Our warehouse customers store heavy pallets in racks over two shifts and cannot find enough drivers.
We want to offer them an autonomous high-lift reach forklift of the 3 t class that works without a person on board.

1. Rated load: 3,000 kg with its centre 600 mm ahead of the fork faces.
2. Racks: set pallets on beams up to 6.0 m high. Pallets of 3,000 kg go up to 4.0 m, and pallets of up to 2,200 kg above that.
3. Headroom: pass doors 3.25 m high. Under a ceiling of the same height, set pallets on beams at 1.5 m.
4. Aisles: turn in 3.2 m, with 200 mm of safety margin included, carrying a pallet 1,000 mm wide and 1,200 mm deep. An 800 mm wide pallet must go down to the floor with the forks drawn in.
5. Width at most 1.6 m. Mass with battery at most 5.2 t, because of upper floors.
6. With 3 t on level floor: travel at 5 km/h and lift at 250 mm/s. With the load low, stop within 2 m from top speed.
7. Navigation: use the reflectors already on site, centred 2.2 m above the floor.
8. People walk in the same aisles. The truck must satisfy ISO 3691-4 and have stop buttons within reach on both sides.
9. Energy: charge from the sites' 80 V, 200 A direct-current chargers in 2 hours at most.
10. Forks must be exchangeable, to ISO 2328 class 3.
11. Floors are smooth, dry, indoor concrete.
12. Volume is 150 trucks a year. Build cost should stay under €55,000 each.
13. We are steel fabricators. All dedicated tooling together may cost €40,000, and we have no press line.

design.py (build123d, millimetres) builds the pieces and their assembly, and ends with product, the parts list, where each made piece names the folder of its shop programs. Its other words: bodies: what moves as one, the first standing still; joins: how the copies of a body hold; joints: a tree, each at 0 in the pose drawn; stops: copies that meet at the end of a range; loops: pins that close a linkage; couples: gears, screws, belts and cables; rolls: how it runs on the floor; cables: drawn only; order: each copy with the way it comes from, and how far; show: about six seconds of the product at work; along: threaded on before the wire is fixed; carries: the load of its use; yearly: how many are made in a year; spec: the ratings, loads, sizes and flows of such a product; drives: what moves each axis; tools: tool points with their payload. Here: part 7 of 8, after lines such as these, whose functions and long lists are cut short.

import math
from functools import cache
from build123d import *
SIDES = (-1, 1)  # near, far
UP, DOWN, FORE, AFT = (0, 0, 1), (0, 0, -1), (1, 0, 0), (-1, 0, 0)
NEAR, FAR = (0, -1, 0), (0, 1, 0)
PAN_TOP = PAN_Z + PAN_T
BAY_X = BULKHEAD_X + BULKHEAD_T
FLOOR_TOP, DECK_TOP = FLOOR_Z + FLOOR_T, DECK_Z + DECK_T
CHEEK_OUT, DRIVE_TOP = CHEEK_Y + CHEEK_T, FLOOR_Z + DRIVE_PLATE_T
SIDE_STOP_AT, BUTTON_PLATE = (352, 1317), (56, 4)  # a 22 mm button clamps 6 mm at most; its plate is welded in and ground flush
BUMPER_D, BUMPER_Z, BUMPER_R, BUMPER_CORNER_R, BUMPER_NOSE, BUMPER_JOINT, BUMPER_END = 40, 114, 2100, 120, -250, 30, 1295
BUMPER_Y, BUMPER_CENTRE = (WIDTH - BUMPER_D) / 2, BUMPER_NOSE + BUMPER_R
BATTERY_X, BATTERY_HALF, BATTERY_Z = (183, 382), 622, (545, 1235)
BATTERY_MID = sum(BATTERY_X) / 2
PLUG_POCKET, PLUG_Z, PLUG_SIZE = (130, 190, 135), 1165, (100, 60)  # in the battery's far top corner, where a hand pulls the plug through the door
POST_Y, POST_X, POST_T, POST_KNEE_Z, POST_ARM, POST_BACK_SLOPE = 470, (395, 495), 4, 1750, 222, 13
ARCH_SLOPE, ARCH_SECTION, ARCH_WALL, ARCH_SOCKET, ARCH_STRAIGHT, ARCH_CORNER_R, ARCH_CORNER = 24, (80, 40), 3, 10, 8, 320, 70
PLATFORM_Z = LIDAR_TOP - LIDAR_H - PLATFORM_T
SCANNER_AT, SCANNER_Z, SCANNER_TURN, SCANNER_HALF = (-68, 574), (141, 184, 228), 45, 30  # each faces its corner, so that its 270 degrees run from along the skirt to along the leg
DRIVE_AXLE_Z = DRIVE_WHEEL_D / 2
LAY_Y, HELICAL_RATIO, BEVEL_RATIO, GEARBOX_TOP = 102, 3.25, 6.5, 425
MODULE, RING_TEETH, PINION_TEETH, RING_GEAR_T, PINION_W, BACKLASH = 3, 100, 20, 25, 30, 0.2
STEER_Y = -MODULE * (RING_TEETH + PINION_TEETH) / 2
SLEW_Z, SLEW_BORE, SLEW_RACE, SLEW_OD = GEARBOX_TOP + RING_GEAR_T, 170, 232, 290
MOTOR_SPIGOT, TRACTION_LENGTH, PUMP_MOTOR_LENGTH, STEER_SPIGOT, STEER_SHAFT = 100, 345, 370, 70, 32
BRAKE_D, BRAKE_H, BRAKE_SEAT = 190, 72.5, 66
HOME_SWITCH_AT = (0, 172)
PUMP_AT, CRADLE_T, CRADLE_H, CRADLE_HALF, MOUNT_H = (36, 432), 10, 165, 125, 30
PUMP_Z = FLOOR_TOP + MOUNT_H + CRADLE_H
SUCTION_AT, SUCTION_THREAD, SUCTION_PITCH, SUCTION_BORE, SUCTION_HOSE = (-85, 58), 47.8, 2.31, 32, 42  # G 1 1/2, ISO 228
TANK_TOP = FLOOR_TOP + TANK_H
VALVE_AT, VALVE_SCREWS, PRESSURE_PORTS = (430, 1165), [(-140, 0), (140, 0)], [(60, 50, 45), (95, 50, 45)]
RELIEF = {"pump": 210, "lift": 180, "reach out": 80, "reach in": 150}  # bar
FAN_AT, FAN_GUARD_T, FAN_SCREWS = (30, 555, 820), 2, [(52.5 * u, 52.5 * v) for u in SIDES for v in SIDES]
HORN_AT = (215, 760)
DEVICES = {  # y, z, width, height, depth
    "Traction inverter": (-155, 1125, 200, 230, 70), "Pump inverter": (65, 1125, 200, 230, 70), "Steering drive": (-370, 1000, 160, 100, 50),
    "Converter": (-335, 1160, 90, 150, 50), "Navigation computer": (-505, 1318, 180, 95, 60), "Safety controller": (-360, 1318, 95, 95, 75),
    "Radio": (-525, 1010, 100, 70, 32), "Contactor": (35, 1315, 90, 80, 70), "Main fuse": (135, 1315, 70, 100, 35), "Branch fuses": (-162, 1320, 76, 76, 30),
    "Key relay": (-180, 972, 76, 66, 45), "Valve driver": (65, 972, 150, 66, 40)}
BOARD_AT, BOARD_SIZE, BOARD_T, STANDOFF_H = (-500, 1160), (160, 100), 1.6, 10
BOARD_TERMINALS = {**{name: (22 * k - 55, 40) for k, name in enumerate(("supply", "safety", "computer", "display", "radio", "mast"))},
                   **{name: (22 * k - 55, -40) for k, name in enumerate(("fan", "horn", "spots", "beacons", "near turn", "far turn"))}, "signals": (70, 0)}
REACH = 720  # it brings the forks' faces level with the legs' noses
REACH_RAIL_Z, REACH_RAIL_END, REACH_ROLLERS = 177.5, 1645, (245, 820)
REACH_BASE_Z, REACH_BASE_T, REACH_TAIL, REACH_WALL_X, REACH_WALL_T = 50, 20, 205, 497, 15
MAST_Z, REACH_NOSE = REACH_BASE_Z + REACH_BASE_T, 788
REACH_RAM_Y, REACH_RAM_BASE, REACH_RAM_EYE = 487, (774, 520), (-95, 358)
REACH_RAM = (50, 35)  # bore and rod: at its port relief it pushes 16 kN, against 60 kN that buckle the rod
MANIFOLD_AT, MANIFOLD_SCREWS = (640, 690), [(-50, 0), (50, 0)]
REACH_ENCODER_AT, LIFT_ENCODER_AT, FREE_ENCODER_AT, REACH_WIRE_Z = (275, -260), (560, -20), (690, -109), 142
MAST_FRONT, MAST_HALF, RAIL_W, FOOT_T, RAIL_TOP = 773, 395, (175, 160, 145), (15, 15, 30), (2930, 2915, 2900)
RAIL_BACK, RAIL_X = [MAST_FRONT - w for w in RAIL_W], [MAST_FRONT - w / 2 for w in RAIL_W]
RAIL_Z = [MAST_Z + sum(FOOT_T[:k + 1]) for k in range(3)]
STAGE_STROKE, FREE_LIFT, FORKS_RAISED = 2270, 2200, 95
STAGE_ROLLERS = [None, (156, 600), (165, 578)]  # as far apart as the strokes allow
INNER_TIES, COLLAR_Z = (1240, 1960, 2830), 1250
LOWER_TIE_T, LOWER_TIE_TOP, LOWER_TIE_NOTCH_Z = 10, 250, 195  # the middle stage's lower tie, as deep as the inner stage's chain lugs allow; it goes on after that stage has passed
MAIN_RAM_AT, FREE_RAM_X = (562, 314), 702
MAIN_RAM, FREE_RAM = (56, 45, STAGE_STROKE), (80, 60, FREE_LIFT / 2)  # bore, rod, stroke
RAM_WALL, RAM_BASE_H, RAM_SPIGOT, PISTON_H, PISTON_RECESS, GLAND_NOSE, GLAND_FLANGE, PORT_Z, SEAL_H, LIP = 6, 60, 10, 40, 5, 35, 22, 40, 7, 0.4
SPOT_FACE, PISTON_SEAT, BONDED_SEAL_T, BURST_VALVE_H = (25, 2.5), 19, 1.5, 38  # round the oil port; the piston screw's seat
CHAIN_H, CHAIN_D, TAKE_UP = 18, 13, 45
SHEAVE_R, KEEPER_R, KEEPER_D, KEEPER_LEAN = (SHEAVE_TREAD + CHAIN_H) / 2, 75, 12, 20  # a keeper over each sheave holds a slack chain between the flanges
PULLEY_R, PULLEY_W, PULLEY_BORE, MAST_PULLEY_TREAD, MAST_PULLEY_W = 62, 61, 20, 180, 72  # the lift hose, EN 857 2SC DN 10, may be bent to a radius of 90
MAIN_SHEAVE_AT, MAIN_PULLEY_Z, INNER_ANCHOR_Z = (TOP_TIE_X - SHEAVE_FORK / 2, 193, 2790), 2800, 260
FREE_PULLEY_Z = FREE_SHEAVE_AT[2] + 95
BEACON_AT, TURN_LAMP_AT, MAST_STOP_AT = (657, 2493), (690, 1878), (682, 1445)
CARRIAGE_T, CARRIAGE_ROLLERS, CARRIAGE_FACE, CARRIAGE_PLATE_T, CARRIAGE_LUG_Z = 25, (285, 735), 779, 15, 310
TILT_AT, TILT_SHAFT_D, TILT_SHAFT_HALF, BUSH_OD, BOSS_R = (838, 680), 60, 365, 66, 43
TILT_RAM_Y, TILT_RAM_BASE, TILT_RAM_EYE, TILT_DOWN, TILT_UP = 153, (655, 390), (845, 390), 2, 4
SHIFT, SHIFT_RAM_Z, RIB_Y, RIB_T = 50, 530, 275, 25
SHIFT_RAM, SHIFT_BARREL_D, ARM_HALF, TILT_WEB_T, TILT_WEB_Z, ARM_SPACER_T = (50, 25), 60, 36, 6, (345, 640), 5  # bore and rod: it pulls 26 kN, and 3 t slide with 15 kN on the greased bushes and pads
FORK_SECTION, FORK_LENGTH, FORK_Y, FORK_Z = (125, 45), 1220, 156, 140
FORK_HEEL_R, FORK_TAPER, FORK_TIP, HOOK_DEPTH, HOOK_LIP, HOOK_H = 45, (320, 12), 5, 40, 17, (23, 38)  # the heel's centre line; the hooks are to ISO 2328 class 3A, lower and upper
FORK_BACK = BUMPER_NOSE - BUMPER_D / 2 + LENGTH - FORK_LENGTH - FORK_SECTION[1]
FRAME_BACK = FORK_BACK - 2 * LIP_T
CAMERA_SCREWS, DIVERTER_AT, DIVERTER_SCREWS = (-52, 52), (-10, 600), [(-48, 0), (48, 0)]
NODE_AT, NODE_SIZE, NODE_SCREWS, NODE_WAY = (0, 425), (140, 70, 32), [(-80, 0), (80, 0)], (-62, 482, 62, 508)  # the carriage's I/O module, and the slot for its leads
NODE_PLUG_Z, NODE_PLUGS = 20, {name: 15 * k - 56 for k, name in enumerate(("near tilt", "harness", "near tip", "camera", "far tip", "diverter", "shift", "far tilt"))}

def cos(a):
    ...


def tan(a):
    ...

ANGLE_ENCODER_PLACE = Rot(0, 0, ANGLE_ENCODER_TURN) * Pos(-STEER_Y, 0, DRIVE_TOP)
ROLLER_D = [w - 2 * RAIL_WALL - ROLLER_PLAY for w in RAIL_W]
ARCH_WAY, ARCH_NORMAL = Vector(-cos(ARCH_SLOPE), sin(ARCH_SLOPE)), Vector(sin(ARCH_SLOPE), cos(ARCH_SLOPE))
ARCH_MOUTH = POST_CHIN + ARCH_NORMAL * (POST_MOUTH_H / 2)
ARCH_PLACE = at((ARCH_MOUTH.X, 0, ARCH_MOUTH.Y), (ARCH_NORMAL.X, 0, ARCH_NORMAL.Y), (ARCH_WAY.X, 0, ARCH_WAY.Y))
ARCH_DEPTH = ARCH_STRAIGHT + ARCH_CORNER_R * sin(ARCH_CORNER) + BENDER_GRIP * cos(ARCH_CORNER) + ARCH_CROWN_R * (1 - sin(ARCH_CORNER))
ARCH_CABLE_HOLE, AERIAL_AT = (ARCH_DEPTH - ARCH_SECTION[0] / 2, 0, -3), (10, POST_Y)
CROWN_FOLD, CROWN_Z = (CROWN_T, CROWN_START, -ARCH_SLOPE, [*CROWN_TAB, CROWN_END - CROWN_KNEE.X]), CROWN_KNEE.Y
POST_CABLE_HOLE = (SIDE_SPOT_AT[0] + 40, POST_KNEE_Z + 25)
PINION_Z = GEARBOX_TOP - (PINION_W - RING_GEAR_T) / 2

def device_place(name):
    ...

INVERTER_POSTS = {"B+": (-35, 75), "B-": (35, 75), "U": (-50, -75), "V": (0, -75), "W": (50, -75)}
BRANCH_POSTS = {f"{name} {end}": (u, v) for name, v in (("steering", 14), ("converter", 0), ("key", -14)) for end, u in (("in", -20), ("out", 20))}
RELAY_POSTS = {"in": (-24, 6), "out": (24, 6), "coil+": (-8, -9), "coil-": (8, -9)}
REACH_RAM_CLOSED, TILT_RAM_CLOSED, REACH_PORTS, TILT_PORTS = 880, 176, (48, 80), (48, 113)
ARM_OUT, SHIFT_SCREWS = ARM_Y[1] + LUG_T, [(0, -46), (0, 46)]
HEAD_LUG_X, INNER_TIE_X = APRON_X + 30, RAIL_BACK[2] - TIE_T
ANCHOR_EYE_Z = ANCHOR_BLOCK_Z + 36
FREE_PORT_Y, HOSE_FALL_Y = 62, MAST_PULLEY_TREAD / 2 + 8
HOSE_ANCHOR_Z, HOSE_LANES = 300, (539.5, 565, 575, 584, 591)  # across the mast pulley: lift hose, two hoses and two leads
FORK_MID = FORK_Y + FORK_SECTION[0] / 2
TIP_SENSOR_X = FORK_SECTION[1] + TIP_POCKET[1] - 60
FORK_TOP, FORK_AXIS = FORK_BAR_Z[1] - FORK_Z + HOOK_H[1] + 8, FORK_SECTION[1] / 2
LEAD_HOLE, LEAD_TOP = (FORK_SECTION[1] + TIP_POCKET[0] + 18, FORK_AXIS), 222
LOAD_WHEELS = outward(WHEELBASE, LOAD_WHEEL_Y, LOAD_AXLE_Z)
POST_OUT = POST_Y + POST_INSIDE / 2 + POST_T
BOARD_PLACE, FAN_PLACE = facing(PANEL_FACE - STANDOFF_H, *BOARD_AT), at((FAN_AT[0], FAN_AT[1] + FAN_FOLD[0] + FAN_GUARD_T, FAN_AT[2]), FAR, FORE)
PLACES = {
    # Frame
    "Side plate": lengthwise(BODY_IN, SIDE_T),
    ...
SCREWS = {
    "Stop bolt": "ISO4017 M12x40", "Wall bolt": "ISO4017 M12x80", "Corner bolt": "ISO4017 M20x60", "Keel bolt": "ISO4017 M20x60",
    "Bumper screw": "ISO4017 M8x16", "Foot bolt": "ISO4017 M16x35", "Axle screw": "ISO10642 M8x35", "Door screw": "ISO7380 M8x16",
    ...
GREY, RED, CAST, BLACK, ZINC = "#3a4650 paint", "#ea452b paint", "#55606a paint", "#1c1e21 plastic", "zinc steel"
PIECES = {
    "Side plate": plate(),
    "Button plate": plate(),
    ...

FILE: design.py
PIECES = {name: how if "bought" in how else {"folder": name.lower().replace(" ", "_").replace("-", "_"), **how} for name, how in PIECES.items()}
PIECES.update({name: {"bought": size} for name, size in SCREWS.items()})


# ================================================================ Links and joins

def each(*names):
    """All copies of each piece; a copy's own name, or a list of them, stands for itself."""
    return [c for n in names for c in (n if isinstance(n, list) else [f"{n}-{k + 1}" for k in range(len(PLACES[n]))] if n in PLACES else [n])]


def part(name, first, last):
    return each(name)[first - 1:last]


def half(k, *names, of=2):
    """The near (0) or far (1) copies, or one of several equal shares."""
    return [c for copies in map(each, names) for c in copies[k * len(copies) // of:(k + 1) * len(copies) // of]]


def place_of(copy):
    name, number = copy.rsplit("-", 1)
    return PLACES[name][int(number) - 1]


def xyz(v):
    return [round(c, 4) + 0.0 for c in v]


def join(kind, a, *others):
    """Joins the copies of a to those of each other piece, share by share."""
    pairs = [(each(a), each(b)) for b in others]
    return [[p[k * len(p) // n], q[k * len(q) // n], kind] for p, q in pairs for n in [max(len(p), len(q))] for k in range(n)]


SIDE_NAMES = ("near", "far")
RACES, ROLLS = each("Large roller race", "Medium roller race", "Small roller race"), each("Large roller", "Medium roller", "Small roller")
RAILS = [each(f"Near {stage} rail", f"Far {stage} rail") for stage in ("outer", "middle", "inner")]
ROLLER_LINKS, SHEAVE_LINKS = ("reach carriage", "middle stage", "inner stage", "fork carriage"), ("middle stage", "crosshead")


def roller_seats(k):
    return half(k, "Roller stud", "Roller shim", RACES, "Side pad", "Pad screw", of=4)


def ram_fixed(size):
    return each(*(f"{size} {piece}" for piece in ("base", "tube", "head", "gland", "O-ring", "rod seal", "wiper")))


def ram_moving(size):
    return each(*(f"{size} {piece}" for piece in ("piston", "rod", "piston seal", "guide ring")))


BODIES = {
    "frame": each("Floor pan"),
    "steered unit": each("Gearbox case", "Hub bearing", "Tail bearing", "Lay bearing", "Input bearing", "Hub seal", "Input seal", "Slewing inner ring", "Ring gear", "Gearbox bolt"),
    "drive wheel": each("Wheel shaft", "Drive rim", "Drive tyre", "Drive tyre band", "Wheel bolt"),
    "lay shaft": each("Lay shaft"),
    "traction rotor": each("Traction rotor", "Input pinion", "Brake disc"),
    "steering pinion": each("Steering output", "Steering pinion", "End washer", "Pinion screw"),
    "encoder gear": each("Encoder gear"),
    **{f"{side} load wheel": half(k, "Load hub", "Load tyre", "Load tyre band", "Wheel bearing outer ring") for k, side in enumerate(SIDE_NAMES)},
    "reach carriage": each("Reach side", "Reach base", "Reach beam", "Reach wall", "Clevis", part("Long pin", 1, 2), part("Pin flag", 1, 2), part("Flag screw", 1, 2), part("Pin nipple", 1, 2), "Manifold", "Manifold screw",
                           "Scanner plate", "Scanner plate screw", "Load scanner screw", "Scanner-3", "Scanner optics-3",
                           part("Wire encoder", 1, 2), part("Encoder screw", 1, 4), roller_seats(0), RAILS[0], "Outer foot", "Mast bolt", "Trunnion pad", "Mast pin", "Pin bolt", "Pin cap", "Head plate", "Head patch", "Head tube", "Head apron", "Head lug", "Head gusset", "Tube lug",
                           "Cross tube", "Tube cap", "Hose guard", "Ram saddle", "Ram clamp", "Clamp screw", "Beacon bracket", "Beacon base", "Beacon dome", "Turn lamp bracket", "Turn lamp base", "Turn lamp lens",
                           "Lamp bracket screw", "Beacon nut", "Turn lamp nut", "Rail nipple", "Stop bracket", "Stop bracket screw", part("Stop button", 3, 4), part("Panel nut", 3, 4), ram_fixed("Main"), "Main foot screw",
                           "Burst valve", part("Vent plug", 1, 2), half(0, "Chain anchor", "Anchor nut", of=4)),
    "middle stage": each(RAILS[1], "Stage stop", "Stage stop screw", "Keeper screw", "Middle foot", "Middle foot screw", "Lower tie", "Lower tie screw", "Tie dowel", "Top tie", "Ram bracket", "Ram gusset", "Sheave cheek", "Sheave pin", "Sheave pin screw", part("Sheave shim", 1, 4), half(0, "Sheave bearing inner ring", "Sheave spacer"),
                         "Pulley stud", "Pulley clip-1", "Rod socket", "Rod bolt", roller_seats(1), ram_moving("Main"), part("Piston screw", 1, 2), part("Bonded seal", 1, 2)),
    "inner stage": each(RAILS[2], "Carriage stop", "Carriage stop screw", "Inner foot", "Bottom tie", "Inner tie", "Inner lug", "Hose anchor", "Ram collar", roller_seats(2), ram_fixed("Free"), "Free foot screw", "Free burst valve", "Slack switch", "Vent plug-3",
                        "Wire encoder-3", part("Encoder screw", 5, 6), part("Chain anchor", 3, 6), part("Anchor nut", 5, 12)),
    "crosshead": each("Crosshead block", "Crosshead cheek", "Chain keeper", "Crosshead bolt", "Sheave axle", part("Sheave shim", 5, 6), "Sheave clip", "Pulley axle", "Pulley shim", part("Pulley clip", 2, 3), half(1, "Sheave bearing inner ring", "Sheave spacer"),
                      ram_moving("Free"), "Piston screw-3", "Bonded seal-3"),
    "fork carriage": each("Carriage side", "Carriage plate", "Carriage lug", "Tilt lug", part("Tilt bush", 1, 2), part("Bush nipple", 1, 2), part("Pin nipple", 3, 4), "Diverter", "Diverter screw", "Carriage node", "Node screw", roller_seats(3), part("Long pin", 3, 4), part("Pin flag", 3, 4),
                          part("Flag screw", 3, 4), half(3, "Chain anchor", "Anchor nut", of=4)),
    "tilt frame": each("Tilt arm", "Tilt web", "Arm spacer", "Pad nipple", "Rub bar", "Rub pad", "Rub pad screw", "Shift hook", "Shift hook screw", "Tilt shim", "Tilt shaft", "Shaft set screw", "Shift barrel", "Shift screw", part("Short pin", 3, 4), part("Pin flag", 7, 8), part("Flag screw", 7, 8)),
    "fork frame": each("Fork plate", "Fork bar", "Frame rib", "Frame post", part("Tilt bush", 3, 4), part("Bush nipple", 3, 4), "Shift rod", "Shift rod bolt", "Fork", "Upper hook", "Lower hook", "Fork lock", "Tip sensor", "Tip screw", "Pallet camera", "Camera screw",
                       "Backrest hoop", "Backrest rail", "Backrest bar", "Backrest stay", "Backrest bolt"),
    **{f"{side} {piece.lower()}": half(k, piece) for piece in ("Reach barrel", "Reach rod", "Tilt barrel", "Tilt rod") for k, side in enumerate(SIDE_NAMES)},
    **{f"roller {k + 1}": [copy] for k, copy in enumerate(ROLLS)},
    **{f"sheave {k + 1}": half(k, "Sheave", "Sheave bearing outer ring", of=4) for k in range(4)},
    **{f"hose pulley {k + 1}": half(k, each("Mast pulley", "Hose pulley")) for k in range(2)},
}

JOINS = [
    # Frame
    *join("weld", "Floor pan", "Bulkhead", "Cheek", "Skirt", "Sill", "Hood peg"),
    *join("weld", "Bulkhead", "Cheek", "Drive plate", "Shelf", "Side plate", "Leg plate", "Slot roof", "Battery floor", "Deck"),
    *join("weld", "Drive plate", "Cheek", "Shelf"), *join("weld", "Shelf", "Reach lug", "Side plate"), *join("weld", "Bulkhead", "Reach lug"), *join("weld", "Shelf-1", "Tank stop"),
    *join("weld", "Slot end", "Sill", "Slot roof"), *join("weld", "Leg plate", "Sill", "Slot roof", "Leg top", "Reach rail"),
    *join("weld", "Side plate", "Slot roof", "Leg top", "Battery floor", "Front wall", "Hood tab", "Button plate", part("Shoulder tab", 1, 2)), *join("weld", "Back plate", part("Shoulder tab", 3, 4)),
    *join("weld", "Battery floor", "Front wall", "Tray bar"), *join("weld", "Battery guide", each("Bulkhead", "Front wall")), *join("weld", "Deck", "Front wall", "Cover rib", "Back plate"),
    *join("clamp", "Nose bumper", "Nose carrier"), *join("clamp", "Side bumper", "Side carrier"), *join("press", "Bumper plug", "Side bumper"),
    *join("press", "Load hub", "Load tyre band", "Wheel bearing outer ring"), *join("press", "Drive rim", "Drive tyre band"),
    *join("glue", "Hood", "Badge", "Fascia", "Hood ledge"), *join("glue", "Fascia", "Light strip", "Lower strip"), *join("press", "Oil tank", "Tank breather", "Well nut"), *join("weld", "Oil tank", "Suction boss"),
    *join("press", "Bulkhead", "Cable liner", "Hose liner"), *join("press", "Dowel", ["Drive plate-1", "Drive plate-1", *each("Reach rail")]),
    *join("press", "Battery", "Battery plug"),  # the plug is held by its sprung contacts and a latch
    *join("snap", "Pulley clip", ["Pulley stud-1", "Pulley axle-1", "Pulley axle-1"]), *join("snap", "Sheave clip", "Sheave axle"),
    # Arch
    *join("press", "Grommet", each("Arch", "Crown plate")), *join("press", "Small grommet", part("Post side", 2, 4)[::2] + each("Hood ledge")),
    *join("weld", "Post side", "Post foot", "Post front", "Post back"), *join("weld", "Arch", "Post front", "Post back", "Crown plate", "Aerial boss"), *join("weld", "Spot plate", part("Post side", 2, 4)[::2]),
    # Reach carriage and mast
    *join("weld", "Reach side", "Reach base", "Reach beam", "Reach wall", "Clevis"), *join("weld", "Reach base", "Reach beam", "Reach wall"),
    *join("weld", "Roller stud", [c for host in ("Reach side", RAILS[1], RAILS[2], "Carriage side") for c in each(host)]),
    *join("weld", "Pin flag", each("Long pin", "Short pin")), *join("press", "Pin cap", "Mast pin"),
    *join("weld", RAILS[0], "Outer foot", "Trunnion pad", "Head plate", "Tube lug", "Hose guard", "Ram saddle"), *join("weld", "Head plate", "Head patch", "Head tube", "Head apron"),
    *join("weld", "Head apron", "Head tube", "Head lug"), *join("weld", "Head gusset", "Head apron", "Head tube"), *join("weld", "Cross tube", "Tube lug", "Tube cap"),
    *join("weld", "Top tie", RAILS[1], "Ram bracket", "Ram gusset", "Pulley stud"), *join("weld", "Ram bracket", "Ram gusset", "Sheave cheek"),
    *join("weld", "Middle foot", "Lower tie"), *join("press", "Tie dowel", RAILS[1], "Lower tie"),
    *join("weld", RAILS[2], "Inner foot", "Bottom tie", *each("Inner tie")), *join("weld", "Bottom tie", "Inner foot", "Inner lug", "Hose anchor"), *join("weld", "Ram collar", "Inner tie-1"),
    *join("weld", "Crosshead cheek", "Crosshead block", "Chain keeper"), *join("press", "Sheave", "Sheave bearing outer ring"),
    *(j for size in ("Main", "Free") for j in join("weld", f"{size} tube", f"{size} base", f"{size} head") + join("press", f"{size} gland", f"{size} wiper")),
    # Fork carriage
    *join("weld", "Carriage plate", "Carriage side", "Carriage lug", "Tilt lug"), *join("weld", "Carriage lug", "Carriage side", "Tilt lug"),
    *join("press", "Tilt bush", each("Carriage side", "Frame rib")), *join("weld", "Tilt arm", "Rub bar", "Tilt web", "Arm spacer"),
    *join("weld", "Fork", "Upper hook", "Lower hook"), *join("weld", "Fork plate", "Fork bar", "Frame post"), *join("weld", "Frame rib", *each("Fork bar")),
    *join("weld", "Backrest hoop", "Backrest rail", "Backrest bar", "Backrest stay"), *join("weld", "Backrest rail", "Backrest bar"),
]


# ================================================================ Motion

def joint(name, kind, on, moves, point, axis, *ends):
    return {"name": name, "type": kind, "on": on, "moves": moves, "at": xyz(point), "axis": xyz(axis), **({"range": list(ends)} if ends else {})}


def idler(name, on, copy):
    return joint(name, "hinge", on, name, place_of(copy).position, place_of(copy).z_axis.direction)


def pinned_ram(kind, k, on):
    """A cylinder that swings on its base pin."""
    side, place = SIDE_NAMES[k], place_of(f"{kind} barrel-{k + 1}")
    barrel, rod_body = f"{side} {kind.lower()} barrel", f"{side} {kind.lower()} rod"
    return [joint(f"{barrel} pin", "hinge", on, barrel, place.position, FAR), joint(rod_body, "slide", barrel, rod_body, place.position, place.x_axis.direction)]


FREE_DOWN, FREE_UP = -FORKS_RAISED / 2, (FREE_LIFT - FORKS_RAISED) / 2
JOINTS = [
    joint("steering", "hinge", "frame", "steered unit", (0, 0, SLEW_Z), UP, -90, 90),  # the drive sets these ends: no cable turns with it
    joint("drive", "hinge", "steered unit", "drive wheel", (0, 0, DRIVE_AXLE_Z), FAR),
    joint("lay shaft", "hinge", "steered unit", "lay shaft", (0, LAY_Y, GEARBOX_TOP), UP),
    joint("traction rotor", "hinge", "frame", "traction rotor", (0, 0, DRIVE_TOP), UP),
    joint("steering pinion", "hinge", "frame", "steering pinion", (0, STEER_Y, PINION_Z), UP),
    joint("encoder gear", "hinge", "frame", "encoder gear", ANGLE_ENCODER_PLACE.position, UP),
    *(joint(f"{side} load wheel", "hinge", "frame", f"{side} load wheel", q.position, FAR) for side, q in zip(SIDE_NAMES, LOAD_WHEELS)),
    joint("reach", "slide", "frame", "reach carriage", (REACH_WALL_X, 0, REACH_RAIL_Z), FORE, 0, REACH),
    joint("main lift", "slide", "reach carriage", "middle stage", (RAIL_X[0], 0, STAGE_ROLLERS[1][1]), UP, 0, STAGE_STROKE),
    joint("inner lift", "slide", "middle stage", "inner stage", (RAIL_X[1], 0, STAGE_ROLLERS[2][1]), UP, 0, STAGE_STROKE),
    joint("free lift", "slide", "inner stage", "crosshead", (FREE_RAM_X, 0, COLLAR_Z), UP, FREE_DOWN, FREE_UP),
    joint("carriage lift", "slide", "inner stage", "fork carriage", (RAIL_X[2], 0, CARRIAGE_ROLLERS[1]), UP, 2 * FREE_DOWN, 2 * FREE_UP),
    joint("tilt", "hinge", "fork carriage", "tilt frame", (TILT_AT[0], 0, TILT_AT[1]), NEAR, -TILT_DOWN, TILT_UP),  # the stroke sensors set these ends, 4 mm short of the cylinders' own
    joint("side shift", "slide", "tilt frame", "fork frame", (TILT_AT[0], 0, TILT_AT[1]), FAR, -SHIFT, SHIFT),
    *(j for k in (0, 1) for j in pinned_ram("Reach", k, "reach carriage") + pinned_ram("Tilt", k, "fork carriage")),
    *(idler(f"roller {k + 1}", ROLLER_LINKS[k // 4], copy) for k, copy in enumerate(ROLLS)),
    *(idler(f"sheave {k + 1}", SHEAVE_LINKS[k // 2], copy) for k, copy in enumerate(each("Sheave"))),
    *(idler(f"hose pulley {k + 1}", SHEAVE_LINKS[k], copy) for k, copy in enumerate(each("Mast pulley", "Hose pulley"))),
]

LOOPS = [{"between": [f"{side} {kind} rod", body], "at": [x, s * y, z], "axis": list(FAR)}
         for kind, body, (x, z), y in (("reach", "frame", REACH_RAM_EYE, REACH_RAM_Y), ("tilt", "tilt frame", TILT_RAM_EYE, TILT_RAM_Y)) for s, side in zip(SIDES, SIDE_NAMES)]

COUPLES = [
    {"follows": "steering pinion", "drive": "steering", "ratio": -RING_TEETH / PINION_TEETH, "between": ["Steering pinion-1", "Ring gear-1"]},
    {"follows": "encoder gear", "drive": "steering", "ratio": -RING_TEETH / PINION_TEETH, "between": ["Encoder gear-1", "Ring gear-1"]},
    {"follows": "lay shaft", "drive": "drive", "ratio": BEVEL_RATIO, "between": ["Lay shaft-1", "Wheel shaft-1"], "unit": True},
    {"follows": "traction rotor", "drive": "lay shaft", "ratio": -HELICAL_RATIO, "between": ["Input pinion-1", "Lay shaft-1"], "unit": True},  # steering adds its own angle to the rotor's
    {"follows": "inner lift", "drive": "main lift", "ratio": 1, "cable": True},
    {"follows": "carriage lift", "drive": "free lift", "ratio": 2, "cable": True},
]

STOPS = [
    {"joint": "reach", "at": 0, "between": ["Reach beam-1", "Reach buffer-1"]}, {"joint": "reach", "at": REACH, "between": ["Large roller-2", "Reach stop-1"]},
    {"joint": "main lift", "at": 0, "between": ["Middle foot-1", "Outer foot-1"]}, {"joint": "main lift", "at": STAGE_STROKE, "between": ["Main piston-1", "Main gland-1"]},
    {"joint": "free lift", "at": FREE_DOWN, "between": ["Free piston-1", "Free base-1"]}, {"joint": "free lift", "at": FREE_UP, "between": ["Free piston-1", "Free gland-1"]},
    # Chains cannot push: where a load lands on a rack, the rails' caps stop carriage and inner stage
    {"joint": "carriage lift", "at": RAIL_TOP[2] - CARRIAGE_ROLLERS[1] - ROLLER_D[2] / 2, "between": ["Small roller-2", "Carriage stop-1"]},
    {"joint": "inner lift", "at": RAIL_TOP[1] - STAGE_ROLLERS[2][1] - ROLLER_D[1] / 2, "between": ["Medium roller-2", "Stage stop-1"]},
    *({"joint": "side shift", "at": s * SHIFT, "between": ["Shift rod-1", "Shift barrel-1"]} for s in SIDES),
]


def oil_force(bore, shaft=0, count=1, rated=180, relief=RELIEF["pump"]):
    """At the rated pressure and at the relief valve's, in bar."""
    area = count * math.pi * (bore ** 2 - shaft ** 2) / 4
    return [round(area * bar / 10, -2) for bar in (rated, relief)]


def drive(name, fixed, moving, forces, speed, **more):
    return {"joint": name, "by": [fixed, moving], "rated": forces[0], "peak": forces[1], "speed": speed, **more}


TILT_LEVER = (TILT_AT[1] - TILT_RAM_EYE[1]) / 1000
DRIVES = [
    drive("drive", "Traction stator-1", "Traction rotor-1", (760, 2000), 650, brake=True, **{"with": "steering"}),
    drive("steering", "Steering motor-1", "Steering output-1", (1150, 2300), 60),
    # One pump feeds all cylinders. Each drive names one cylinder and is rated for the pair, where there are two; double-acting ones by their weaker side, except the tilt, which pushes
    drive("reach", "Reach barrel-1", "Reach rod-1", oil_force(*REACH_RAM, 2, 130, RELIEF["reach in"]), 120),
    drive("main lift", "Main tube-1", "Main rod-1", oil_force(MAIN_RAM[0], 0, 2, 165, RELIEF["lift"]), 140),
    drive("free lift", "Free tube-1", "Free rod-1", oil_force(FREE_RAM[0], 0, 1, 165, RELIEF["lift"]), 140),
    drive("tilt", "Tilt barrel-1", "Tilt rod-1", [round(f * TILT_LEVER, -2) for f in oil_force(56, count=2)], 2),
    drive("side shift", "Shift barrel-1", "Shift rod-1", oil_force(*SHIFT_RAM), 50),
]


# ================================================================ Chains, hoses and cables
# 80 V, both poles insulated from the frame: battery (280 Ah, 420 A lasting, 560 A for 30 s) > 640 A plug, pulled by hand at the far door > 425 A fuse > 600 A contactor, in 95 mm2;
#   > traction inverter (8 kW, 120 A, 315 A peak) and pump inverter (15 kW, 220 A, 270 A peak), in 70 mm2; > 50 A fuse > steering drive (1.5 kW, 19 A, 45 A peak), in 6 mm2.
#   At their ratings all loads together draw 370 A. The drives share a limit of 540 A over CAN, and traction gives way first.
# 80 V, ahead of the contactor: 1 A fuse > key switch > the key relay's coil (0.05 A); 15 A fuse > the relay's contact (50 A) > converter (8.3 A), and the three drives' key inputs, which precharge them before the contactor closes.
#   The converter gives the isolated 24 V rail, 25 A, to the IO board and the valve driver.
# Battery signals, on the plug's auxiliary contacts: its management gives the navigation computer charge, temperature, the limits for current and regeneration, and a warning before it cuts off;
#   the charging socket's pilot contact goes to the safety controller, which allows no motion while a charging lead is plugged in or the battery's plug is out.
# 24 V, fused on the IO board: navigation computer, safety controller, radio, display and lidar, and the mast harness; switched there: fan, horn, spot lamps, beacons and turn lamps.
#   The leads of beacons and turn lamps join the mast harness at the panel, and so does its CAN pair.
# Traction motor and pump motor: three phases and encoder from their inverters. Steering motor and home switch: from the steering drive.
# Valve block: the valve driver regulates the current of its eight proportional coils (24 V, 1.2 A, two at a time) and works its seat valve, as the navigation computer asks over CAN.
# Fork carriage: its I/O module, on the mast harness, works the diverter's coil (1.2 A), reads the two fork tip sensors and the three stroke sensors, and feeds the pallet camera.
# Safety controller, in: five stop buttons, reset, three scanners, the bumper's safety edges, traction encoder, steering angle encoder, the safety draw-wire encoders of reach, main lift and free lift,
#   two lift pressure sensors, the slack switch, the charging pilot and the contactor's mirror contact.
# Safety controller, out, each on two channels: safe torque off of the three drives, contactor coil, brake (24 V, 2.3 A) and the valve driver's shut-off. A stop cuts them all: the brake falls in and the seat valve shuts.
#   It watches speed, and speed in turns, against the forks' height and the reach; a fault of an encoder counts as the last row. Each row holds for its worst load, up to 3 t:
#     state                            speed                        in turns   a wheel lifts at   tyre's braking   stops in
#     drawn in, forks under 0.5 m      7 km/h, forks first 1.2 m/s  0.1 g      0.22 g             12.3 kN          1.2 m
#     drawn in, forks under 2.3 m      1 m/s                        0.08 g     0.18 g             10.4 kN          0.4 m
#     drawn in, main lift raised       0.3 m/s                      0.03 g     0.08 g             6.8 kN           0.05 m
#     reached out by more than 50      0.15 m/s, ramps of 0.02 g    0.02 g     0.05 g, forward    2 kN             0.04 m
#   The scanners' fields rest on these ways, grow with speed and turn with the steering; the two corner fields meet 35 behind the bumper's face.
#   Forks first it drives at 0.3 m/s at most while forks or load are low enough to hide the third scanner.
#   The pressure sensors weigh the load at rest: 3 t may go to full height drawn in and to 4.5 m reached out, 2.5 t anywhere; the controller stops lift and reach at these limits.
#   The slack switch sits on the free-lift cylinder, where no hose loss reaches it: the empty carriage holds 15 bar there, a slack chain 1 bar (6 in the main lift), and under 9 bar lowering stops. It also stops if no height falls.
# CAN runs from the navigation computer through the three drives and the valve driver, to the battery, and in the mast harness to the carriage's I/O module; the safety controller passes height and reach on to it.
# Oil: tank (31 l, of which the cylinders take 18) > strainer > DN 32 hose (1 m/s) > pump (46 l/min) > valve block > manifold > cylinders, and back through the return filter.
#   At the lift's relief the main cylinders stall under 3.7 t, before the truck can tip. The lift cylinders sink by their load, through the valve block.
# Each signal cable holds all the cores of its unit. Plugs, ties and most hose ends are left off

FRAME, MAST, MIDDLE, INNER, CROSSHEAD, CARRIAGE = "frame", "reach carriage", "middle stage", "inner stage", "crosshead", "fork carriage"
HOSE, LEAD, POWER, PIPE = "black rubber", "#8d9296 plastic", "#e8731a plastic", ZINC


def line(d, finish, *legs):
    """Straight runs between corners, bent at 3.3 diameters. The name of a link stands before the corners that it carries."""
    corners, body = [], FRAME
    for leg in legs:
        if isinstance(leg, str):
            body = leg
        else:
            corners.append((body, Vector(leg)))
    ways = [(b - a).normalized() for (_, a), (_, b) in zip(corners, corners[1:])]
    points = [(*corners[0], ways[0])]
    for (body, corner), a, b in zip(corners[1:], ways, ways[1:]):
        cut = 3.3 * d * tan(a.get_angle(b) / 2)
        points += [(body, corner - a * cut, a), (body, corner + b * cut, b)] if cut > 0.1 else [(body, corner, a)]
    points.append((*corners[-1], ways[-1]))
    return {"d": d, "finish": finish, "through": [[body, xyz(p), xyz(way)] for k, (body, p, way) in enumerate(points) if not k or (p - points[k - 1][1]).length > 0.5]}


def spliced(*runs):
    return {**runs[0], "through": [point for r in runs for point in r["through"]]}


def over_wheel(body, centre, way, r):
    """Up one side of a sheave and down the other."""
    c, w = Vector(centre), Vector(way)
    return {"through": [[body, xyz(p), xyz(v)] for p, v in ((c - w * r, UP), (c + Vector(UP) * r, w), (c + w * r, DOWN))]}


def chain(first, sheave, links):
    a, c, b = (place_of(copy).position for copy in (f"Chain anchor-{first}", f"Sheave-{sheave}", f"Chain anchor-{first + 2}"))
    way, eye = Vector(b.X - a.X, b.Y - a.Y).normalized(), Vector(0, 0, ANCHOR_EYE_Z)
    return [spliced({"d": CHAIN_D, "finish": "blackened steel", "through": [[links[0], xyz(a + eye + e), xyz(UP)]]}, over_wheel(links[1], c + e, way, SHEAVE_R), {"through": [[links[2], xyz(b + eye + e), xyz(DOWN)]]})
            for e in (way.cross(Vector(UP)) * s * CHAIN_D / 2 for s in SIDES)]


def plug(name, u, v=0, rise=10):
    return (device_place(name) * Pos(u, v, DEVICES[name][4] + rise)).position


def post(name, pole):
    return plug(f"{name} inverter", *INVERTER_POSTS[pole], 12)


def branch(name):
    return plug("Branch fuses", *BRANCH_POSTS[name])


def relay(name):
    return plug("Key relay", *RELAY_POSTS[name])


def terminal(name):
    return (BOARD_PLACE * Pos(*BOARD_TERMINALS[name], BOARD_T)).position


def out(point, x):
    """From a terminal on the panel, straight out to the lane at x."""
    return [point, (x, point.Y, point.Z)]


def jumper(d, finish, a, b, x):
    return line(d, finish, *out(a, x), *out(b, x)[::-1])


def to_bay(point, x, y, z):
    """From the panel through the signal way into the room over the battery."""
    return [*out(point, x), (x, y, z)]


def up_post(side, dx, dy, z):
    return [(BATTERY_X[1] - 50, side * POST_Y + dy, z), (POST_MID + dx, side * POST_Y + dy, z)]

def to_crown(dy, dz):
    """Up the near post, round inside the arch, and out under the crown plate."""
    bends = [(-150, POST_Y), (150, POST_Y), (270, 375), (ARCH_DEPTH - 22, 215), (ARCH_DEPTH + 4, 60), (ARCH_DEPTH + 4, 0), (ARCH_DEPTH - 65, 0)]
    knee = ARCH_MOUTH - ARCH_WAY * ((POST_MID - ARCH_MOUTH.X) / cos(ARCH_SLOPE))
    return [(POST_MID, dy - POST_Y, knee.Y + dz), *((ARCH_PLACE * Pos(x, y - dy, dz + ARCH_CABLE_HOLE[2])).position for x, y in bends)]


def on(copy, *point):
    return (place_of(copy) * Pos(*point)).position


def lead_in(copy, point, way, run=35):
    """The last two corners of a lead that meets a point of a piece from a way, both in the piece's own axes."""
    return [on(copy, *(Vector(point) + Vector(way) * run)), on(copy, *point)]


def from_battery(u, y):
    """From a pole of the plug, over the battery and through the power way."""
    pole = on("Battery plug-1", u, PLUG_SIZE[1] / 2, 70)
    return [pole, (pole.X, pole.Y, BATTERY_Z[1] + 38), (pole.X, 150, BATTERY_Z[1] + 38), (pole.X, y, 1318)]


def down_hood(source, side, gap):
    """From the safety controller down a corner of the hood, past tank and reach lugs."""
    y = side * (550 + gap)
    return [*out(source, 10), (-30, side * 400, 1250 + gap), (-40, y + side * 10, 1060), (gap / 4 - 77, y, TANK_TOP), (gap / 4 - 117, y, FLOOR_TOP), (gap / 4 - 117, y, 300)]


POST_MID, LANE_X, PIPE_Z = sum(POST_X) / 2, 511, LOWER_TIE_NOTCH_Z + 20
FUSE_IN, FUSE_OUT, CONTACT_IN, CONTACT_OUT = plug("Main fuse", 0, 24, 12), plug("Main fuse", 0, -24, 12), plug("Contactor", 25, 0, 12), plug("Contactor", -25, 0, 12)
TRACTION_PLUG, PUMP_PLUG = (plug(f"{name} inverter", 70, 0, 14) for name in ("Traction", "Pump"))
SAFETY = [plug("Safety controller", 22 * k - 33, 20 * s) for s in SIDES for k in range(4)]
COMPUTER = [plug("Navigation computer", 32 * k - 64, -16) for k in range(5)]
VALVE_SUPPLY, VALVE_BUS, VALVE_SHUT_OFF, VALVE_COILS = (plug("Valve driver", 51 - 34 * k) for k in range(4))

POWER_CABLES = [
    line(17, POWER, *from_battery(25, -52), (0, -52, 1318), *out(FUSE_IN, 0)[::-1]),
    line(17, BLACK, *from_battery(-25, -88), (-25, -88, 1318), *out(post("Traction", "B-"), -25)[::-1]),
    jumper(17, POWER, FUSE_OUT, CONTACT_IN, -20), jumper(17, POWER, CONTACT_OUT, post("Pump", "B+"), -5), jumper(15, POWER, post("Pump", "B+"), post("Traction", "B+"), 5),
    jumper(15, BLACK, post("Traction", "B-"), post("Pump", "B-"), -15),
    *(line(13, POWER, *out(post("Traction", pole), -20), (-118, y, 930), (-118, y, DRIVE_TOP + TRACTION_LENGTH - 100)) for pole, y in zip("UVW", (36, 0, -36))),
    *(line(13, POWER, *out(post("Pump", pole), x - 35), (x, 225, 950), (x, PUMP_AT[1] - 126, 950)) for pole, x in zip("UVW", (36, 12, -12))),
    jumper(7, POWER, post("Traction", "B+"), branch("steering in"), -10), jumper(7, POWER, branch("steering out"), plug("Steering drive", -50), -35), jumper(7, BLACK, post("Traction", "B-"), plug("Steering drive", -50), -25),
    # The key switch works the relay's coil; its contact feeds the converter and the drives' key inputs
    jumper(5, POWER, FUSE_OUT, branch("converter in"), -45), jumper(5, POWER, branch("converter out"), relay("in"), -55),
    jumper(5, POWER, relay("out"), plug("Converter", -12, 46), 45), jumper(5, BLACK, post("Traction", "B-"), plug("Converter", 12, 46), 30), jumper(3, BLACK, post("Traction", "B-"), relay("coil-"), 20),
    *(jumper(4, POWER, relay("out"), drive_plug, x) for drive_plug, x in ((TRACTION_PLUG, 38), (PUMP_PLUG, 30), (plug("Steering drive", 50), 52))),
    *(line(3, POWER, *to_bay(source, x, y, 1340), (230, y, 1340), (230, 152 + dy, 1340), on("Key switch-1", 0, dy, -35)) for source, x, y, dy in ((branch("key out"), 60, -222, -4), (relay("coil+"), 36, -230, 4))),
    line(11, POWER, *out(plug("Steering drive", 0), 20), (0, STEER_Y, 1000), (0, STEER_Y, DRIVE_TOP + 372)),
]

SIGNAL_CABLES = [
    jumper(9, BLACK, plug("Converter", 0, -46), terminal("supply"), 40),
    jumper(6, BLACK, terminal("computer"), COMPUTER[2], 35), jumper(6, LEAD, terminal("signals"), COMPUTER[3], 25), jumper(6, BLACK, terminal("safety"), SAFETY[3], 25),
    jumper(6, BLACK, terminal("radio"), plug("Radio", -25), 60), jumper(6, LEAD, COMPUTER[4], plug("Radio", 25), 40),
    jumper(6, LEAD, COMPUTER[1], plug("Steering drive", 50), 15), jumper(6, LEAD, plug("Steering drive", 50), TRACTION_PLUG, 25), jumper(6, LEAD, TRACTION_PLUG, PUMP_PLUG, 30),
    jumper(6, LEAD, COMPUTER[1], SAFETY[7], 20), line(6, LEAD, *out(SAFETY[4], 20), (20, -60, 1275), (105, -60, 1265), (105, 35, 1258), (105, 35, 1291)),
    # Safe torque off and the traction encoder's signals; brake, angle encoder and pressure sensors
    *(jumper(6, LEAD, SAFETY[4], drive_plug, x) for drive_plug, x in ((TRACTION_PLUG, 15), (PUMP_PLUG, 22), (plug("Steering drive", 50), 8))),
    line(7, LEAD, *out(SAFETY[0], 0), (0, -250, 1080), (20, -60, 1000), (20, -60, DRIVE_TOP + TRACTION_LENGTH + BRAKE_H)),
    line(5, LEAD, *out(SAFETY[1], -2), (-2, -240, 1090), (-2, 100, 990), *lead_in("Angle encoder-1", (0, 0, 60), UP, 330)),
    *(line(5, LEAD, *out(SAFETY[0], -15), (-35, -200, 1280), (-35, 300, 1300), *lead_in(copy, (0, 0, 58), UP, 30)) for copy in each("Pressure sensor")),
    # Motor encoders, home switch, horn, fan and valves
    line(6, LEAD, *out(TRACTION_PLUG, 10), (-20, -120, 970), (-20, -112, 855), (-20, -105, 845)),
    line(6, LEAD, *out(PUMP_PLUG, 20), (20, 380, 1105), (20, 380, PUMP_Z + PUMP_MOTOR_LENGTH)),
    line(5, LEAD, *out(plug("Steering drive", 50), 35), (35, -100, 975), (*HOME_SWITCH_AT, 945), (*HOME_SWITCH_AT, DRIVE_TOP + 25)),
    line(5, BLACK, *out(terminal("horn"), 50), (50, -250, 965), (70, HORN_AT[0], 960), (70, *HORN_AT), (118, *HORN_AT)),
    line(5, BLACK, *out(terminal("fan"), -10), (-60, 0, 1090), (-40, 500, 1092), (30, 562, 1092), (30, 562, FAN_AT[2] + 72)),
    jumper(6, BLACK, plug("Converter", 16, -46), VALVE_SUPPLY, 34), jumper(6, LEAD, PUMP_PLUG, VALVE_BUS, 12), jumper(6, LEAD, SAFETY[4], VALVE_SHUT_OFF, -8),
    line(9, LEAD, *out(VALVE_COILS, -40), (-40, 180, VALVE_AT[1] - 60), (-40, 343, VALVE_AT[1]), (0, 343, VALVE_AT[1])),
    # Scanners, safety edges, stop buttons and console
    *(line(6, LEAD, *down_hood(SAFETY[1 + k], s, 0), (SCANNER_AT[0], s * 570, 300), (SCANNER_AT[0], s * 570, SCANNER_Z[2])) for k, s in enumerate(SIDES)),
    *(line(5, LEAD, *down_hood(SAFETY[1 + k], s, 7), (10, s * 500, 280), (10, s * 500, PAN_TOP + 3), (BUMPER_JOINT, s * 600, PAN_TOP + 3), (BUMPER_JOINT, s * (BUMPER_Y - 10), PAN_TOP + 3)) for k, s in enumerate(SIDES)),
    *(line(5, LEAD, *to_bay(SAFETY[5], 30, -222 - 7 * k, 1352), (SIDE_STOP_AT[0], -222 - 7 * k, 1352), *lead_in(f"Stop button-{k + 1}", (0, 0, -36), DOWN, 60)) for k in (0, 1)),
    *(line(5, LEAD, *to_bay(source, 22, -238 - 7 * k, 1350), (215, -238 - 7 * k, 1350), (x, -152, 1350), (x, -152, 1402), *lead_in(copy, (0, 0, z), DOWN, 14))
      for k, (source, copy, x, z) in enumerate(((SAFETY[6], "Stop button-5", 256, -36), (SAFETY[6], "Reset button-1", 215, -35), (COMPUTER[0], "Pendant socket-1", 215, -25)))),
    # The battery's management to the computer, and the charging socket's pilot contact to the safety controller
    *(line(6, LEAD, *to_bay(source, x, -240, z), (BATTERY_MID + u, -240, z), (BATTERY_MID + u, -160, BATTERY_Z[1] + 16), *lead_in("Battery plug-1", (-u, PLUG_SIZE[1] / 2, 30), FAR, 56))
      for source, x, z, u in ((COMPUTER[1], 44, 1326, 5), (SAFETY[7], 28, 1312, -5))),
    line(6, LEAD, *to_bay(terminal("display"), 14, -262, 1348), (240, -262, 1348), (240, 0, 1348), (240, 0, 1415), *lead_in("Display-1", (0, 0, -14), DOWN, 30)),
    # Through the arch
    line(7, BLACK, *to_bay(COMPUTER[0], 8, -288, 1330), (230, -288, 1330), *up_post(-1, 0, 4, 1330), *to_crown(4, 0), (80, 0, CROWN_Z - 30), (80, 0, CROWN_Z + 60), (130, -20, PLATFORM_Z - 25), *lead_in("Lidar base-1", (64, -20, 9), FORE, 60)),
    *(line(5, BLACK, *to_bay(terminal("spots"), 2, -280, 1318 - 7 * k), (230, -280, 1318 - 7 * k), *up_post(-1, 0, -4, 1318 - 7 * k), *to_crown(-4, 3 - 6 * k), *lead_in(f"Spot lamp-{3 + k}", (45, 28, 5), FAR, 25)) for k in (0, 1)),
    *(line(5, BLACK, *to_bay(terminal("spots"), -4, -270, 1304 - 7 * k), (205, -270, 1304 - 7 * k), *([(205, POST_Y - 60, 1297)] if k else []), *up_post(s, 5, 14 * s, 1304 - 7 * k), (POST_CABLE_HOLE[0], s * (POST_Y + 14), POST_CABLE_HOLE[1]),
           (POST_CABLE_HOLE[0], s * (POST_OUT + 40), POST_CABLE_HOLE[1]), *lead_in(f"Spot lamp-{k + 1}", (-40 * s, -28, 0), NEAR, 25)) for k, s in enumerate(SIDES)),
    line(4, BLACK, *to_bay(plug("Radio", 25), -10, -255, 1296), (230, -255, 1296), *up_post(-1, 0, -14, 1296), *to_crown(-14, -9)[:2], *lead_in("Aerial-1", (0, 0, -8), DOWN, 32)),
]

REACH_LOOP = [(10, HOSE, 544), (10, HOSE, 556), (10, HOSE, 568), (10, HOSE, 580), (16, HOSE, 595), (11, LEAD, 612), (10, BLACK, 532)]  # reach out and in, tilt and shift out and in, lift, mast harness, and the safety harness: third scanner, the mast's stop buttons, draw-wire encoders and slack switch
MANIFOLD_BACK, MANIFOLD_FOOT = MANIFOLD_AT[0] - 38, MANIFOLD_AT[1] - 40
HARNESS_TURN = Vector(-18, 420, 1345)
HARNESS_START = Vector(out(terminal("mast"), HARNESS_TURN.X)[1])
HARNESS_WAY = (HARNESS_TURN - HARNESS_START).normalized()
HARNESS_SPLICE = HARNESS_START + HARNESS_WAY * 120  # where the lamps' leads and the CAN pair go into the mast harness's sheath


def across_reach(k, d, finish, y):
    """From the drive bay over the battery, and down in a loop that the reach stroke opens."""
    from_panel = [terminal("mast"), HARNESS_START, HARNESS_SPLICE] if finish == LEAD else out(SAFETY[5], HARNESS_TURN.X)
    start = [(105, 440 + 24 * k, VALVE_AT[1] + 50), (105, 440 + 24 * k, 1320)] if finish == HOSE else [*from_panel, HARNESS_TURN, (60, y - 52, 1345)]
    z = 1320 if finish == HOSE else 1345
    return spliced(line(d, finish, *start, (200, y - 22, z), (490, y - 22, z), (548, y - 8, z), (548, y, 1200)), line(d, finish, MAST, (668, y, 420), (668, y, MANIFOLD_FOOT)))


def breakout(source):
    """From a terminal on the panel to the mast harness, and along it to the splice."""
    return line(4, LEAD, *out(source, HARNESS_TURN.X), HARNESS_START + HARNESS_WAY * ((source.Y - HARNESS_START.Y) / HARNESS_WAY.Y), HARNESS_SPLICE)


def behind_mast(y, z):
    """Out of the manifold into the lane behind the cylinders."""
    return [MAST, (MANIFOLD_BACK, y, z), (LANE_X, y, z)]


def mast_lane(k, d):
    """Where a line lies on the mast pulley: its X and its radius."""
    return HOSE_LANES[k], (MAST_PULLEY_TREAD + d) / 2


def up_mast(k, d, finish):
    """Up behind the near cylinder, over the middle stage's pulley and down to the inner stage."""
    (x, r), y, z = mast_lane(k, d), -305 + 15 * k, 722 - 14 * k
    return [line(d, finish, *behind_mast(475 + 14 * k, z), (LANE_X, y, z), (LANE_X, y, 2330), (x, -135, 2440 - 12 * k), (x, -r, 2530), (x, -r, 2590)), over_wheel(MIDDLE, (x, 0, MAIN_PULLEY_Z), FAR, r)]


def to_free_lift(d):
    """A steel pipe with a union up the far side, a hose over the pulley, and a pipe on the inner stage."""
    (x, r), y, union, ferrule = mast_lane(0, d), 231, (2280, 2340), (2600, 2670)
    return [line(d, PIPE, *behind_mast(475, 722), (LANE_X, y, 722), (LANE_X, y, union[0])), line(d + 10, PIPE, MAST, *((LANE_X, y, z) for z in union)),
            line(d, PIPE, MAST, (LANE_X, y, union[1]), (LANE_X, y, 2400), (x, r, 2560), (x, r, ferrule[0])), line(d + 6, PIPE, MAST, *((x, r, z) for z in ferrule)),
            spliced({"d": d, "finish": HOSE, "through": [[MAST, [x, r, ferrule[1]], xyz(UP)]]}, over_wheel(MIDDLE, (x, 0, MAIN_PULLEY_Z), NEAR, r), {"through": [[INNER, [x, -r, HOSE_ANCHOR_Z + 8], xyz(DOWN)]]}),
            line(d, PIPE, INNER, (x, -r, HOSE_ANCHOR_Z + 8), (x, -r, PIPE_Z), (x, FREE_PORT_Y, PIPE_Z), (INNER_TIE_X + 4, FREE_PORT_Y, PIPE_Z), (INNER_TIE_X + 44, FREE_PORT_Y, RAIL_Z[2] + PORT_Z), (FREE_RAM_X - 14, FREE_PORT_Y, RAIL_Z[2] + PORT_Z))]


def to_carriage(k, d, finish, y, *end):
    """On from there, over the crosshead's pulley to the diverter, or to another end."""
    (x, r), rise, fall, turn = mast_lane(k, d), FREE_RAM_X - PULLEY_R, FREE_RAM_X + PULLEY_R, PIPE_Z + 6 + 11 * k
    return spliced(*up_mast(k, d, finish), line(d, finish, INNER, (x, r, HOSE_ANCHOR_Z + 8), (x, r, turn), (rise + 30 - 10 * k, FREE_PORT_Y, turn), (rise + 30 - 10 * k, FREE_PORT_Y, 330), (rise, y, 560), (rise, y, COLLAR_Z)),
                   over_wheel(CROSSHEAD, (FREE_RAM_X, y, FREE_PULLEY_Z), FORE, PULLEY_R), line(d, finish, CARRIAGE, (fall, y, 650), *(end or [(fall, y, 618), (CARRIAGE_FACE + CARRIAGE_PLATE_T + 4, y, 618)])))


def from_node(name, z=(NODE_WAY[1] + NODE_WAY[3]) / 2, x=None):
    """Up from a socket of the carriage's I/O module, and level to x."""
    socket = on("Carriage node-1", NODE_PLUGS[name], NODE_SIZE[1] / 2 + 8, NODE_PLUG_Z)
    return [socket, (socket.X, socket.Y, z), *([(x, socket.Y, z)] if x else [])]


def to_fork_frame(name, y):
    """From there through the tilt web's window, and down in a loop that the side shift opens."""
    return [CARRIAGE, *from_node(name, 490), (856, y, 515), (856, y, 558), (FRAME_BACK + 12, y, 558), (FRAME_BACK + 12, y, 520), "fork frame"]


HOSES = [
    line(SUCTION_HOSE, HOSE, *lead_in("Suction fitting-1", (0, 0, 55), UP, 28)[::-1], (-138, -20, FLOOR_TOP + SUCTION_AT[1]), (-138, 45, FLOOR_TOP + SUCTION_AT[1]), *lead_in("Gear pump-1", (-136, -50, -105), NEAR, 80)),
    line(18, HOSE, on("Gear pump-1", -58, 0, -55), (-100, PUMP_AT[1], PUMP_Z - 55), (-90, 235, 1000), (-60, 235, 1190), (100, 235, 1190), (100, VALVE_AT[0] - 122, 1190)),
    line(20, HOSE, (100, VALVE_AT[0] - 122, 1140), (100, 225, 1140), (-75, 225, 1130), (-80, -200, 990), *lead_in("Return filter-1", (0, 60, 30), FAR, 90)),
    *(across_reach(k, *hose) for k, hose in enumerate(REACH_LOOP)),
    *(line(10, HOSE, *behind_mast(458, 658 + 12 * j), (LANE_X, 380 - 12 * j, 658 + 12 * j), (LANE_X, 380 - 12 * j, 470 + 12 * j), *([(LANE_X, -340, 470 + 12 * j)] if s < 0 else []), (560, s * 407, 410 - 14 * j), (port.X + 11, s * 407, 410 - 14 * j),
           (port.X + 11, s * REACH_RAM_Y, 410 - 14 * j), port) for k, s in enumerate(SIDES) for j, x in enumerate(REACH_PORTS[::-1]) for port in [on(f"Reach barrel-{k + 1}", x, 0, 37)]),
    *(line(16, HOSE, *behind_mast(500, 664), (LANE_X, s * 170, 664), (LANE_X + 2, s * 170, 520), (MAIN_RAM_AT[0] - 20, s * 170, 330), (MAIN_RAM_AT[0], s * 170, RAIL_Z[0] + PORT_Z), on(f"Burst valve-{k + 1}", 0, 0, BURST_VALVE_H)) for k, s in enumerate(SIDES)),
    *to_free_lift(16),
    to_carriage(1, 9, HOSE, -18), to_carriage(2, 9, HOSE, -4), to_carriage(3, 7, LEAD, 10, (FREE_RAM_X + PULLEY_R, 10, 560), *from_node("harness", x=FREE_RAM_X + PULLEY_R)[::-1]),
    *(line(7, HOSE, CARRIAGE, (CARRIAGE_FACE + CARRIAGE_PLATE_T + 4, 14 * s, z), (773, 14 * s, z), (773, s * TILT_RAM_Y, z), (port.X, port.Y, 500), port)
      for k, s in enumerate(SIDES) for x, z in zip(TILT_PORTS, (600, 590)) for port in [on(f"Tilt barrel-{k + 1}", x, 0, 40)]),
    *(line(7, HOSE, CARRIAGE, (x, -25, DIVERTER_AT[1] - 28), (x, -25, SHIFT_RAM_Z), "tilt frame", (x, ARM_OUT - 160, SHIFT_RAM_Z)) for x in (828, 843)),
]


def up_rail(side, k, z):
    """A lead of the mast harness, up behind an outer rail and out at a height."""
    x, y = 578 - 7 * k, side * 378
    return [*behind_mast(530 + 7 * k, 726), (LANE_X, y, 726 + 0.1), (x, y, 860), (x, y, z), (x, side * 422, z)]


def to_fork_tip(side):
    """From the I/O module along the fork's groove, which it follows round the heel, to the tip sensor."""
    x, y, z, tip = FORK_BACK + FORK_AXIS, side * FORK_MID + FORK_SECTION[0] / 2 - 2.5, FORK_Z + FORK_AXIS, FORK_BACK + LEAD_HOLE[0]
    return spliced(line(4, BLACK, *to_fork_frame(f"{SIDE_NAMES[side > 0]} tip", 9 * side - 11), (FRAME_BACK + 12, 50 * side, 400), (FRAME_BACK + 12, y + 16, 385), (x, y + 16, 385), (x, y, 322), (x, y, z + FORK_HEEL_R)),
                   line(4, BLACK, "fork frame", (x + FORK_HEEL_R, y, z), (tip - 2, y, z), (tip, side * FORK_MID + 14, z + 2), (tip + 4, side * FORK_MID, z + 9), (FORK_BACK + TIP_SENSOR_X - 30, side * FORK_MID, z + 9)))


MAST_CABLES = [
    *(line(5, LEAD, *up_rail(s, j, z), point) for s in SIDES for j, (z, point) in enumerate((
        (MAST_STOP_AT[1], (MAST_STOP_AT[0] - 11, s * 422, MAST_STOP_AT[1])), (TURN_LAMP_AT[1] + 40, (TURN_LAMP_AT[0] - 40, s * 422, TURN_LAMP_AT[1] + 40)), (BEACON_AT[1] + 14, (BEACON_AT[0] - 30, s * 437, BEACON_AT[1] + 14))))),
    line(5, LEAD, *behind_mast(555, 700), (LANE_X, -130, 700), (522, -130, 440), (522, -130, 200), (REACH_ENCODER_AT[0], -200, 200), (*REACH_ENCODER_AT, 200), (*REACH_ENCODER_AT, MAST_Z + 90)),
    line(5, LEAD, *behind_mast(562, 692), (LANE_X, -140, 692), (522, -140, 440), (LIFT_ENCODER_AT[0], -140, 140), (LIFT_ENCODER_AT[0], LIFT_ENCODER_AT[1] - 36, 140)),
    spliced(*up_mast(4, 5, LEAD), line(5, LEAD, INNER, (*mast_lane(4, 5), HOSE_ANCHOR_Z + 8), (*mast_lane(4, 5), 265), (634, FREE_PORT_Y - 14, 265), (638, FREE_ENCODER_AT[1], 238), on("Wire encoder-3", -34, 0, 80))),
    line(6, LEAD, *behind_mast(545, 680), (LANE_X, 412, 680), (519, 412, 460), (519, 412, MAST_Z + 6), (REACH_NOSE - 6, 412, MAST_Z + 6), (REACH_NOSE - 6, 120, MAST_Z + 6), *lead_in("Scanner-3", (30, 30, -10), FORE, 40)),
    line(4, LEAD, INNER, *lead_in("Slack switch-1", (0, 0, 58), UP, 22)[::-1], (760, 162, RAIL_Z[2] + 8), (760, FREE_ENCODER_AT[1], RAIL_Z[2] + 8), on("Wire encoder-3", 34, 0, 8)),  # it shares that encoder's lead
    *(line(4, LEAD, CARRIAGE, *from_node(f"{side} tilt", x=773), (773, s * 100, 495), *lead_in(f"Tilt barrel-{k + 1}", (80, 0, 34), UP, 71)) for k, (s, side) in enumerate(zip(SIDES, SIDE_NAMES))),
    line(4, LEAD, CARRIAGE, *from_node("diverter", 490), (803, 8, 525), (803, 8, DIVERTER_AT[1] - 28)),
    line(4, LEAD, CARRIAGE, *from_node("shift", 484), "tilt frame", (TILT_AT[0], 50, 484), (TILT_AT[0], 50, SHIFT_RAM_Z - SHIFT_BARREL_D / 2)),
    line(5, LEAD, *to_fork_frame("camera", -11), *lead_in("Pallet camera-1", (0, 0, 46), UP, 40)),
    *(to_fork_tip(s) for s in SIDES),
    line(1.5, "steel", MAST, (REACH_ENCODER_AT[0] - 34, REACH_ENCODER_AT[1], REACH_WIRE_Z), FRAME, (BAY_X, REACH_ENCODER_AT[1], REACH_WIRE_Z)),
    line(1.5, "steel", MAST, (*LIFT_ENCODER_AT, RAIL_Z[0] + 90), INNER, (*LIFT_ENCODER_AT, HOSE_ANCHOR_Z + 8)),
    line(1.5, "steel", INNER, (*FREE_ENCODER_AT, RAIL_Z[2] + 90), CARRIAGE, (*FREE_ENCODER_AT, TILT_RAM_BASE[1] - 34)),
    *(breakout(source) for source in (terminal("beacons"), terminal("near turn"), terminal("far turn"), COMPUTER[1])),
]

CHAINS = [c for n in (1, 2) for c in chain(n, n, (MAST, MIDDLE, INNER)) + chain(n + 4, n + 2, (INNER, CROSSHEAD, CARRIAGE))]
CABLES = CHAINS + HOSES + POWER_CABLES + SIGNAL_CABLES + MAST_CABLES


# ================================================================ Order of assembly

OUT, IN = "from outside", "from the middle"


def put(names, way=None, travel=120):
    """Steps that bring copies from a way: a direction, OUT or IN for pairs, or along each copy's own Z."""
    steps = {}
    for name in names if isinstance(names, tuple) else (names,):
        copies = each(name)
        for copy in copies:
            if way in (OUT, IN):
                side = -1 if place_of(copy).position.Y < 0 or copy in half(0, copy.rsplit("-", 1)[0]) and place_of(copy).position.Y == 0 else 1
                direction = (0, side if way == OUT else -side, 0)
            else:
                direction = way or place_of(copy).z_axis.direction
            steps.setdefault((str(name), *xyz(direction)), []).append(copy)
    return [{"put": copies, "from": list(key[1:]), "travel": travel} for key, copies in steps.items()]


def back(names, travel=120):
    """The same, from the other end of each copy's own Z."""
    return [{**step, "from": xyz(-Vector(step["from"]))} for step in put(names, travel=travel)]


def whole(names, way, travel):
    """A bought unit, or a group that was built aside."""
    return [{"put": each(*names) if isinstance(names, tuple) else each(names), "from": xyz(way), "travel": travel}]


def group(name, first, *steps):
    return [{"group": name, "steps": [{"put": each(first)}, *(step for more in steps for step in more)]}]


def bearing(name, copy, way=1, travel=60):
    """Both rings of the bearing with that number."""
    rings = (f"{name} inner ring-{copy}", f"{name} outer ring-{copy}")
    return whole(rings, place_of(rings[0]).z_axis.direction * way, travel)


def rollers(k):
    steps = put(half(k, "Roller stud", of=4)) + put(half(k, "Roller shim", of=4), travel=40)
    for pair in zip(half(k, RACES, of=4), half(k, ROLLS, of=4)):
        steps += whole(pair, place_of(pair[0]).z_axis.direction, 60)
    return steps + put((half(k, "Side pad", of=4), half(k, "Pad screw", of=4)), travel=40)


PINS = each("Long pin", "Short pin")


def pins(*numbers):
    return [step for n in numbers for step in whole(f"@pin {n}", place_of(PINS[n - 1]).z_axis.direction, 130 if n < 5 else 70) + put(f"Flag screw-{n}", travel=30)]


def lift_cylinder(name, size, n, screw):
    base, tube, head, gland, o_ring, rod_seal, wiper, piston, shaft, piston_seal, ring = (f"{c.rsplit('-', 1)[0]}-{n}" for c in half(0, ram_fixed(size), of=1)[::len(PLACES[f"{size} base"])] + ram_moving(size)[::len(PLACES[f"{size} base"])])
    return [*group(f"{name} piston", piston, put(piston_seal, DOWN, 30), put(ring, UP, 30), put(shaft, UP), put((f"Bonded seal-{screw}", f"Piston screw-{screw}"), DOWN)),
            *group(f"{name} gland", gland, put(o_ring, DOWN, 50), put((rod_seal, wiper), UP, 30)),
            *group(name, base, put((tube, head), UP), whole(f"@{name} piston", UP, 2500), whole(f"@{name} gland", UP, 400), put(f"Vent plug-{screw}", travel=15))]


def anchors(*numbers):
    return [step for n in numbers for step in whole(f"@anchor {n}", UP, 70) + put(f"Anchor nut-{2 * n}", DOWN, 45)]


ARCH_AXIS = ARCH_PLACE.x_axis.direction
GEARBOX_PARTS = ("Gearbox case", "Input pinion", "Lay shaft", "Wheel shaft", "Hub bearing", "Tail bearing", "Lay bearing", "Input bearing", "Hub seal", "Input seal")

BENCH_WORK = [
    *(s for n, copy in enumerate(PINS, 1) for s in group(f"pin {n}", copy, put((f"Pin flag-{n}", part("Pin nipple", n, n)), travel=20))),
    *(s for n in range(1, 9) for s in group(f"anchor {n}", f"Chain anchor-{n}", put(f"Anchor nut-{2 * n - 1}", DOWN, 90))),
    *(s for n in range(1, 5) for s in group(f"sheave {n}", f"Sheave-{n}", bearing("Sheave bearing", n), back(f"Sheave spacer-{2 * n - 1}"), put(f"Sheave spacer-{2 * n}"))),
    *(s for n in (1, 2) for s in group(f"load wheel {n}", f"Load hub-{n}", whole((f"Load tyre-{n}", f"Load tyre band-{n}"), FAR, 120), bearing("Wheel bearing", 2 * n - 1, -1), bearing("Wheel bearing", 2 * n), put((half(n - 1, "Wheel spacer"), half(n - 1, "Axle shim"))))),
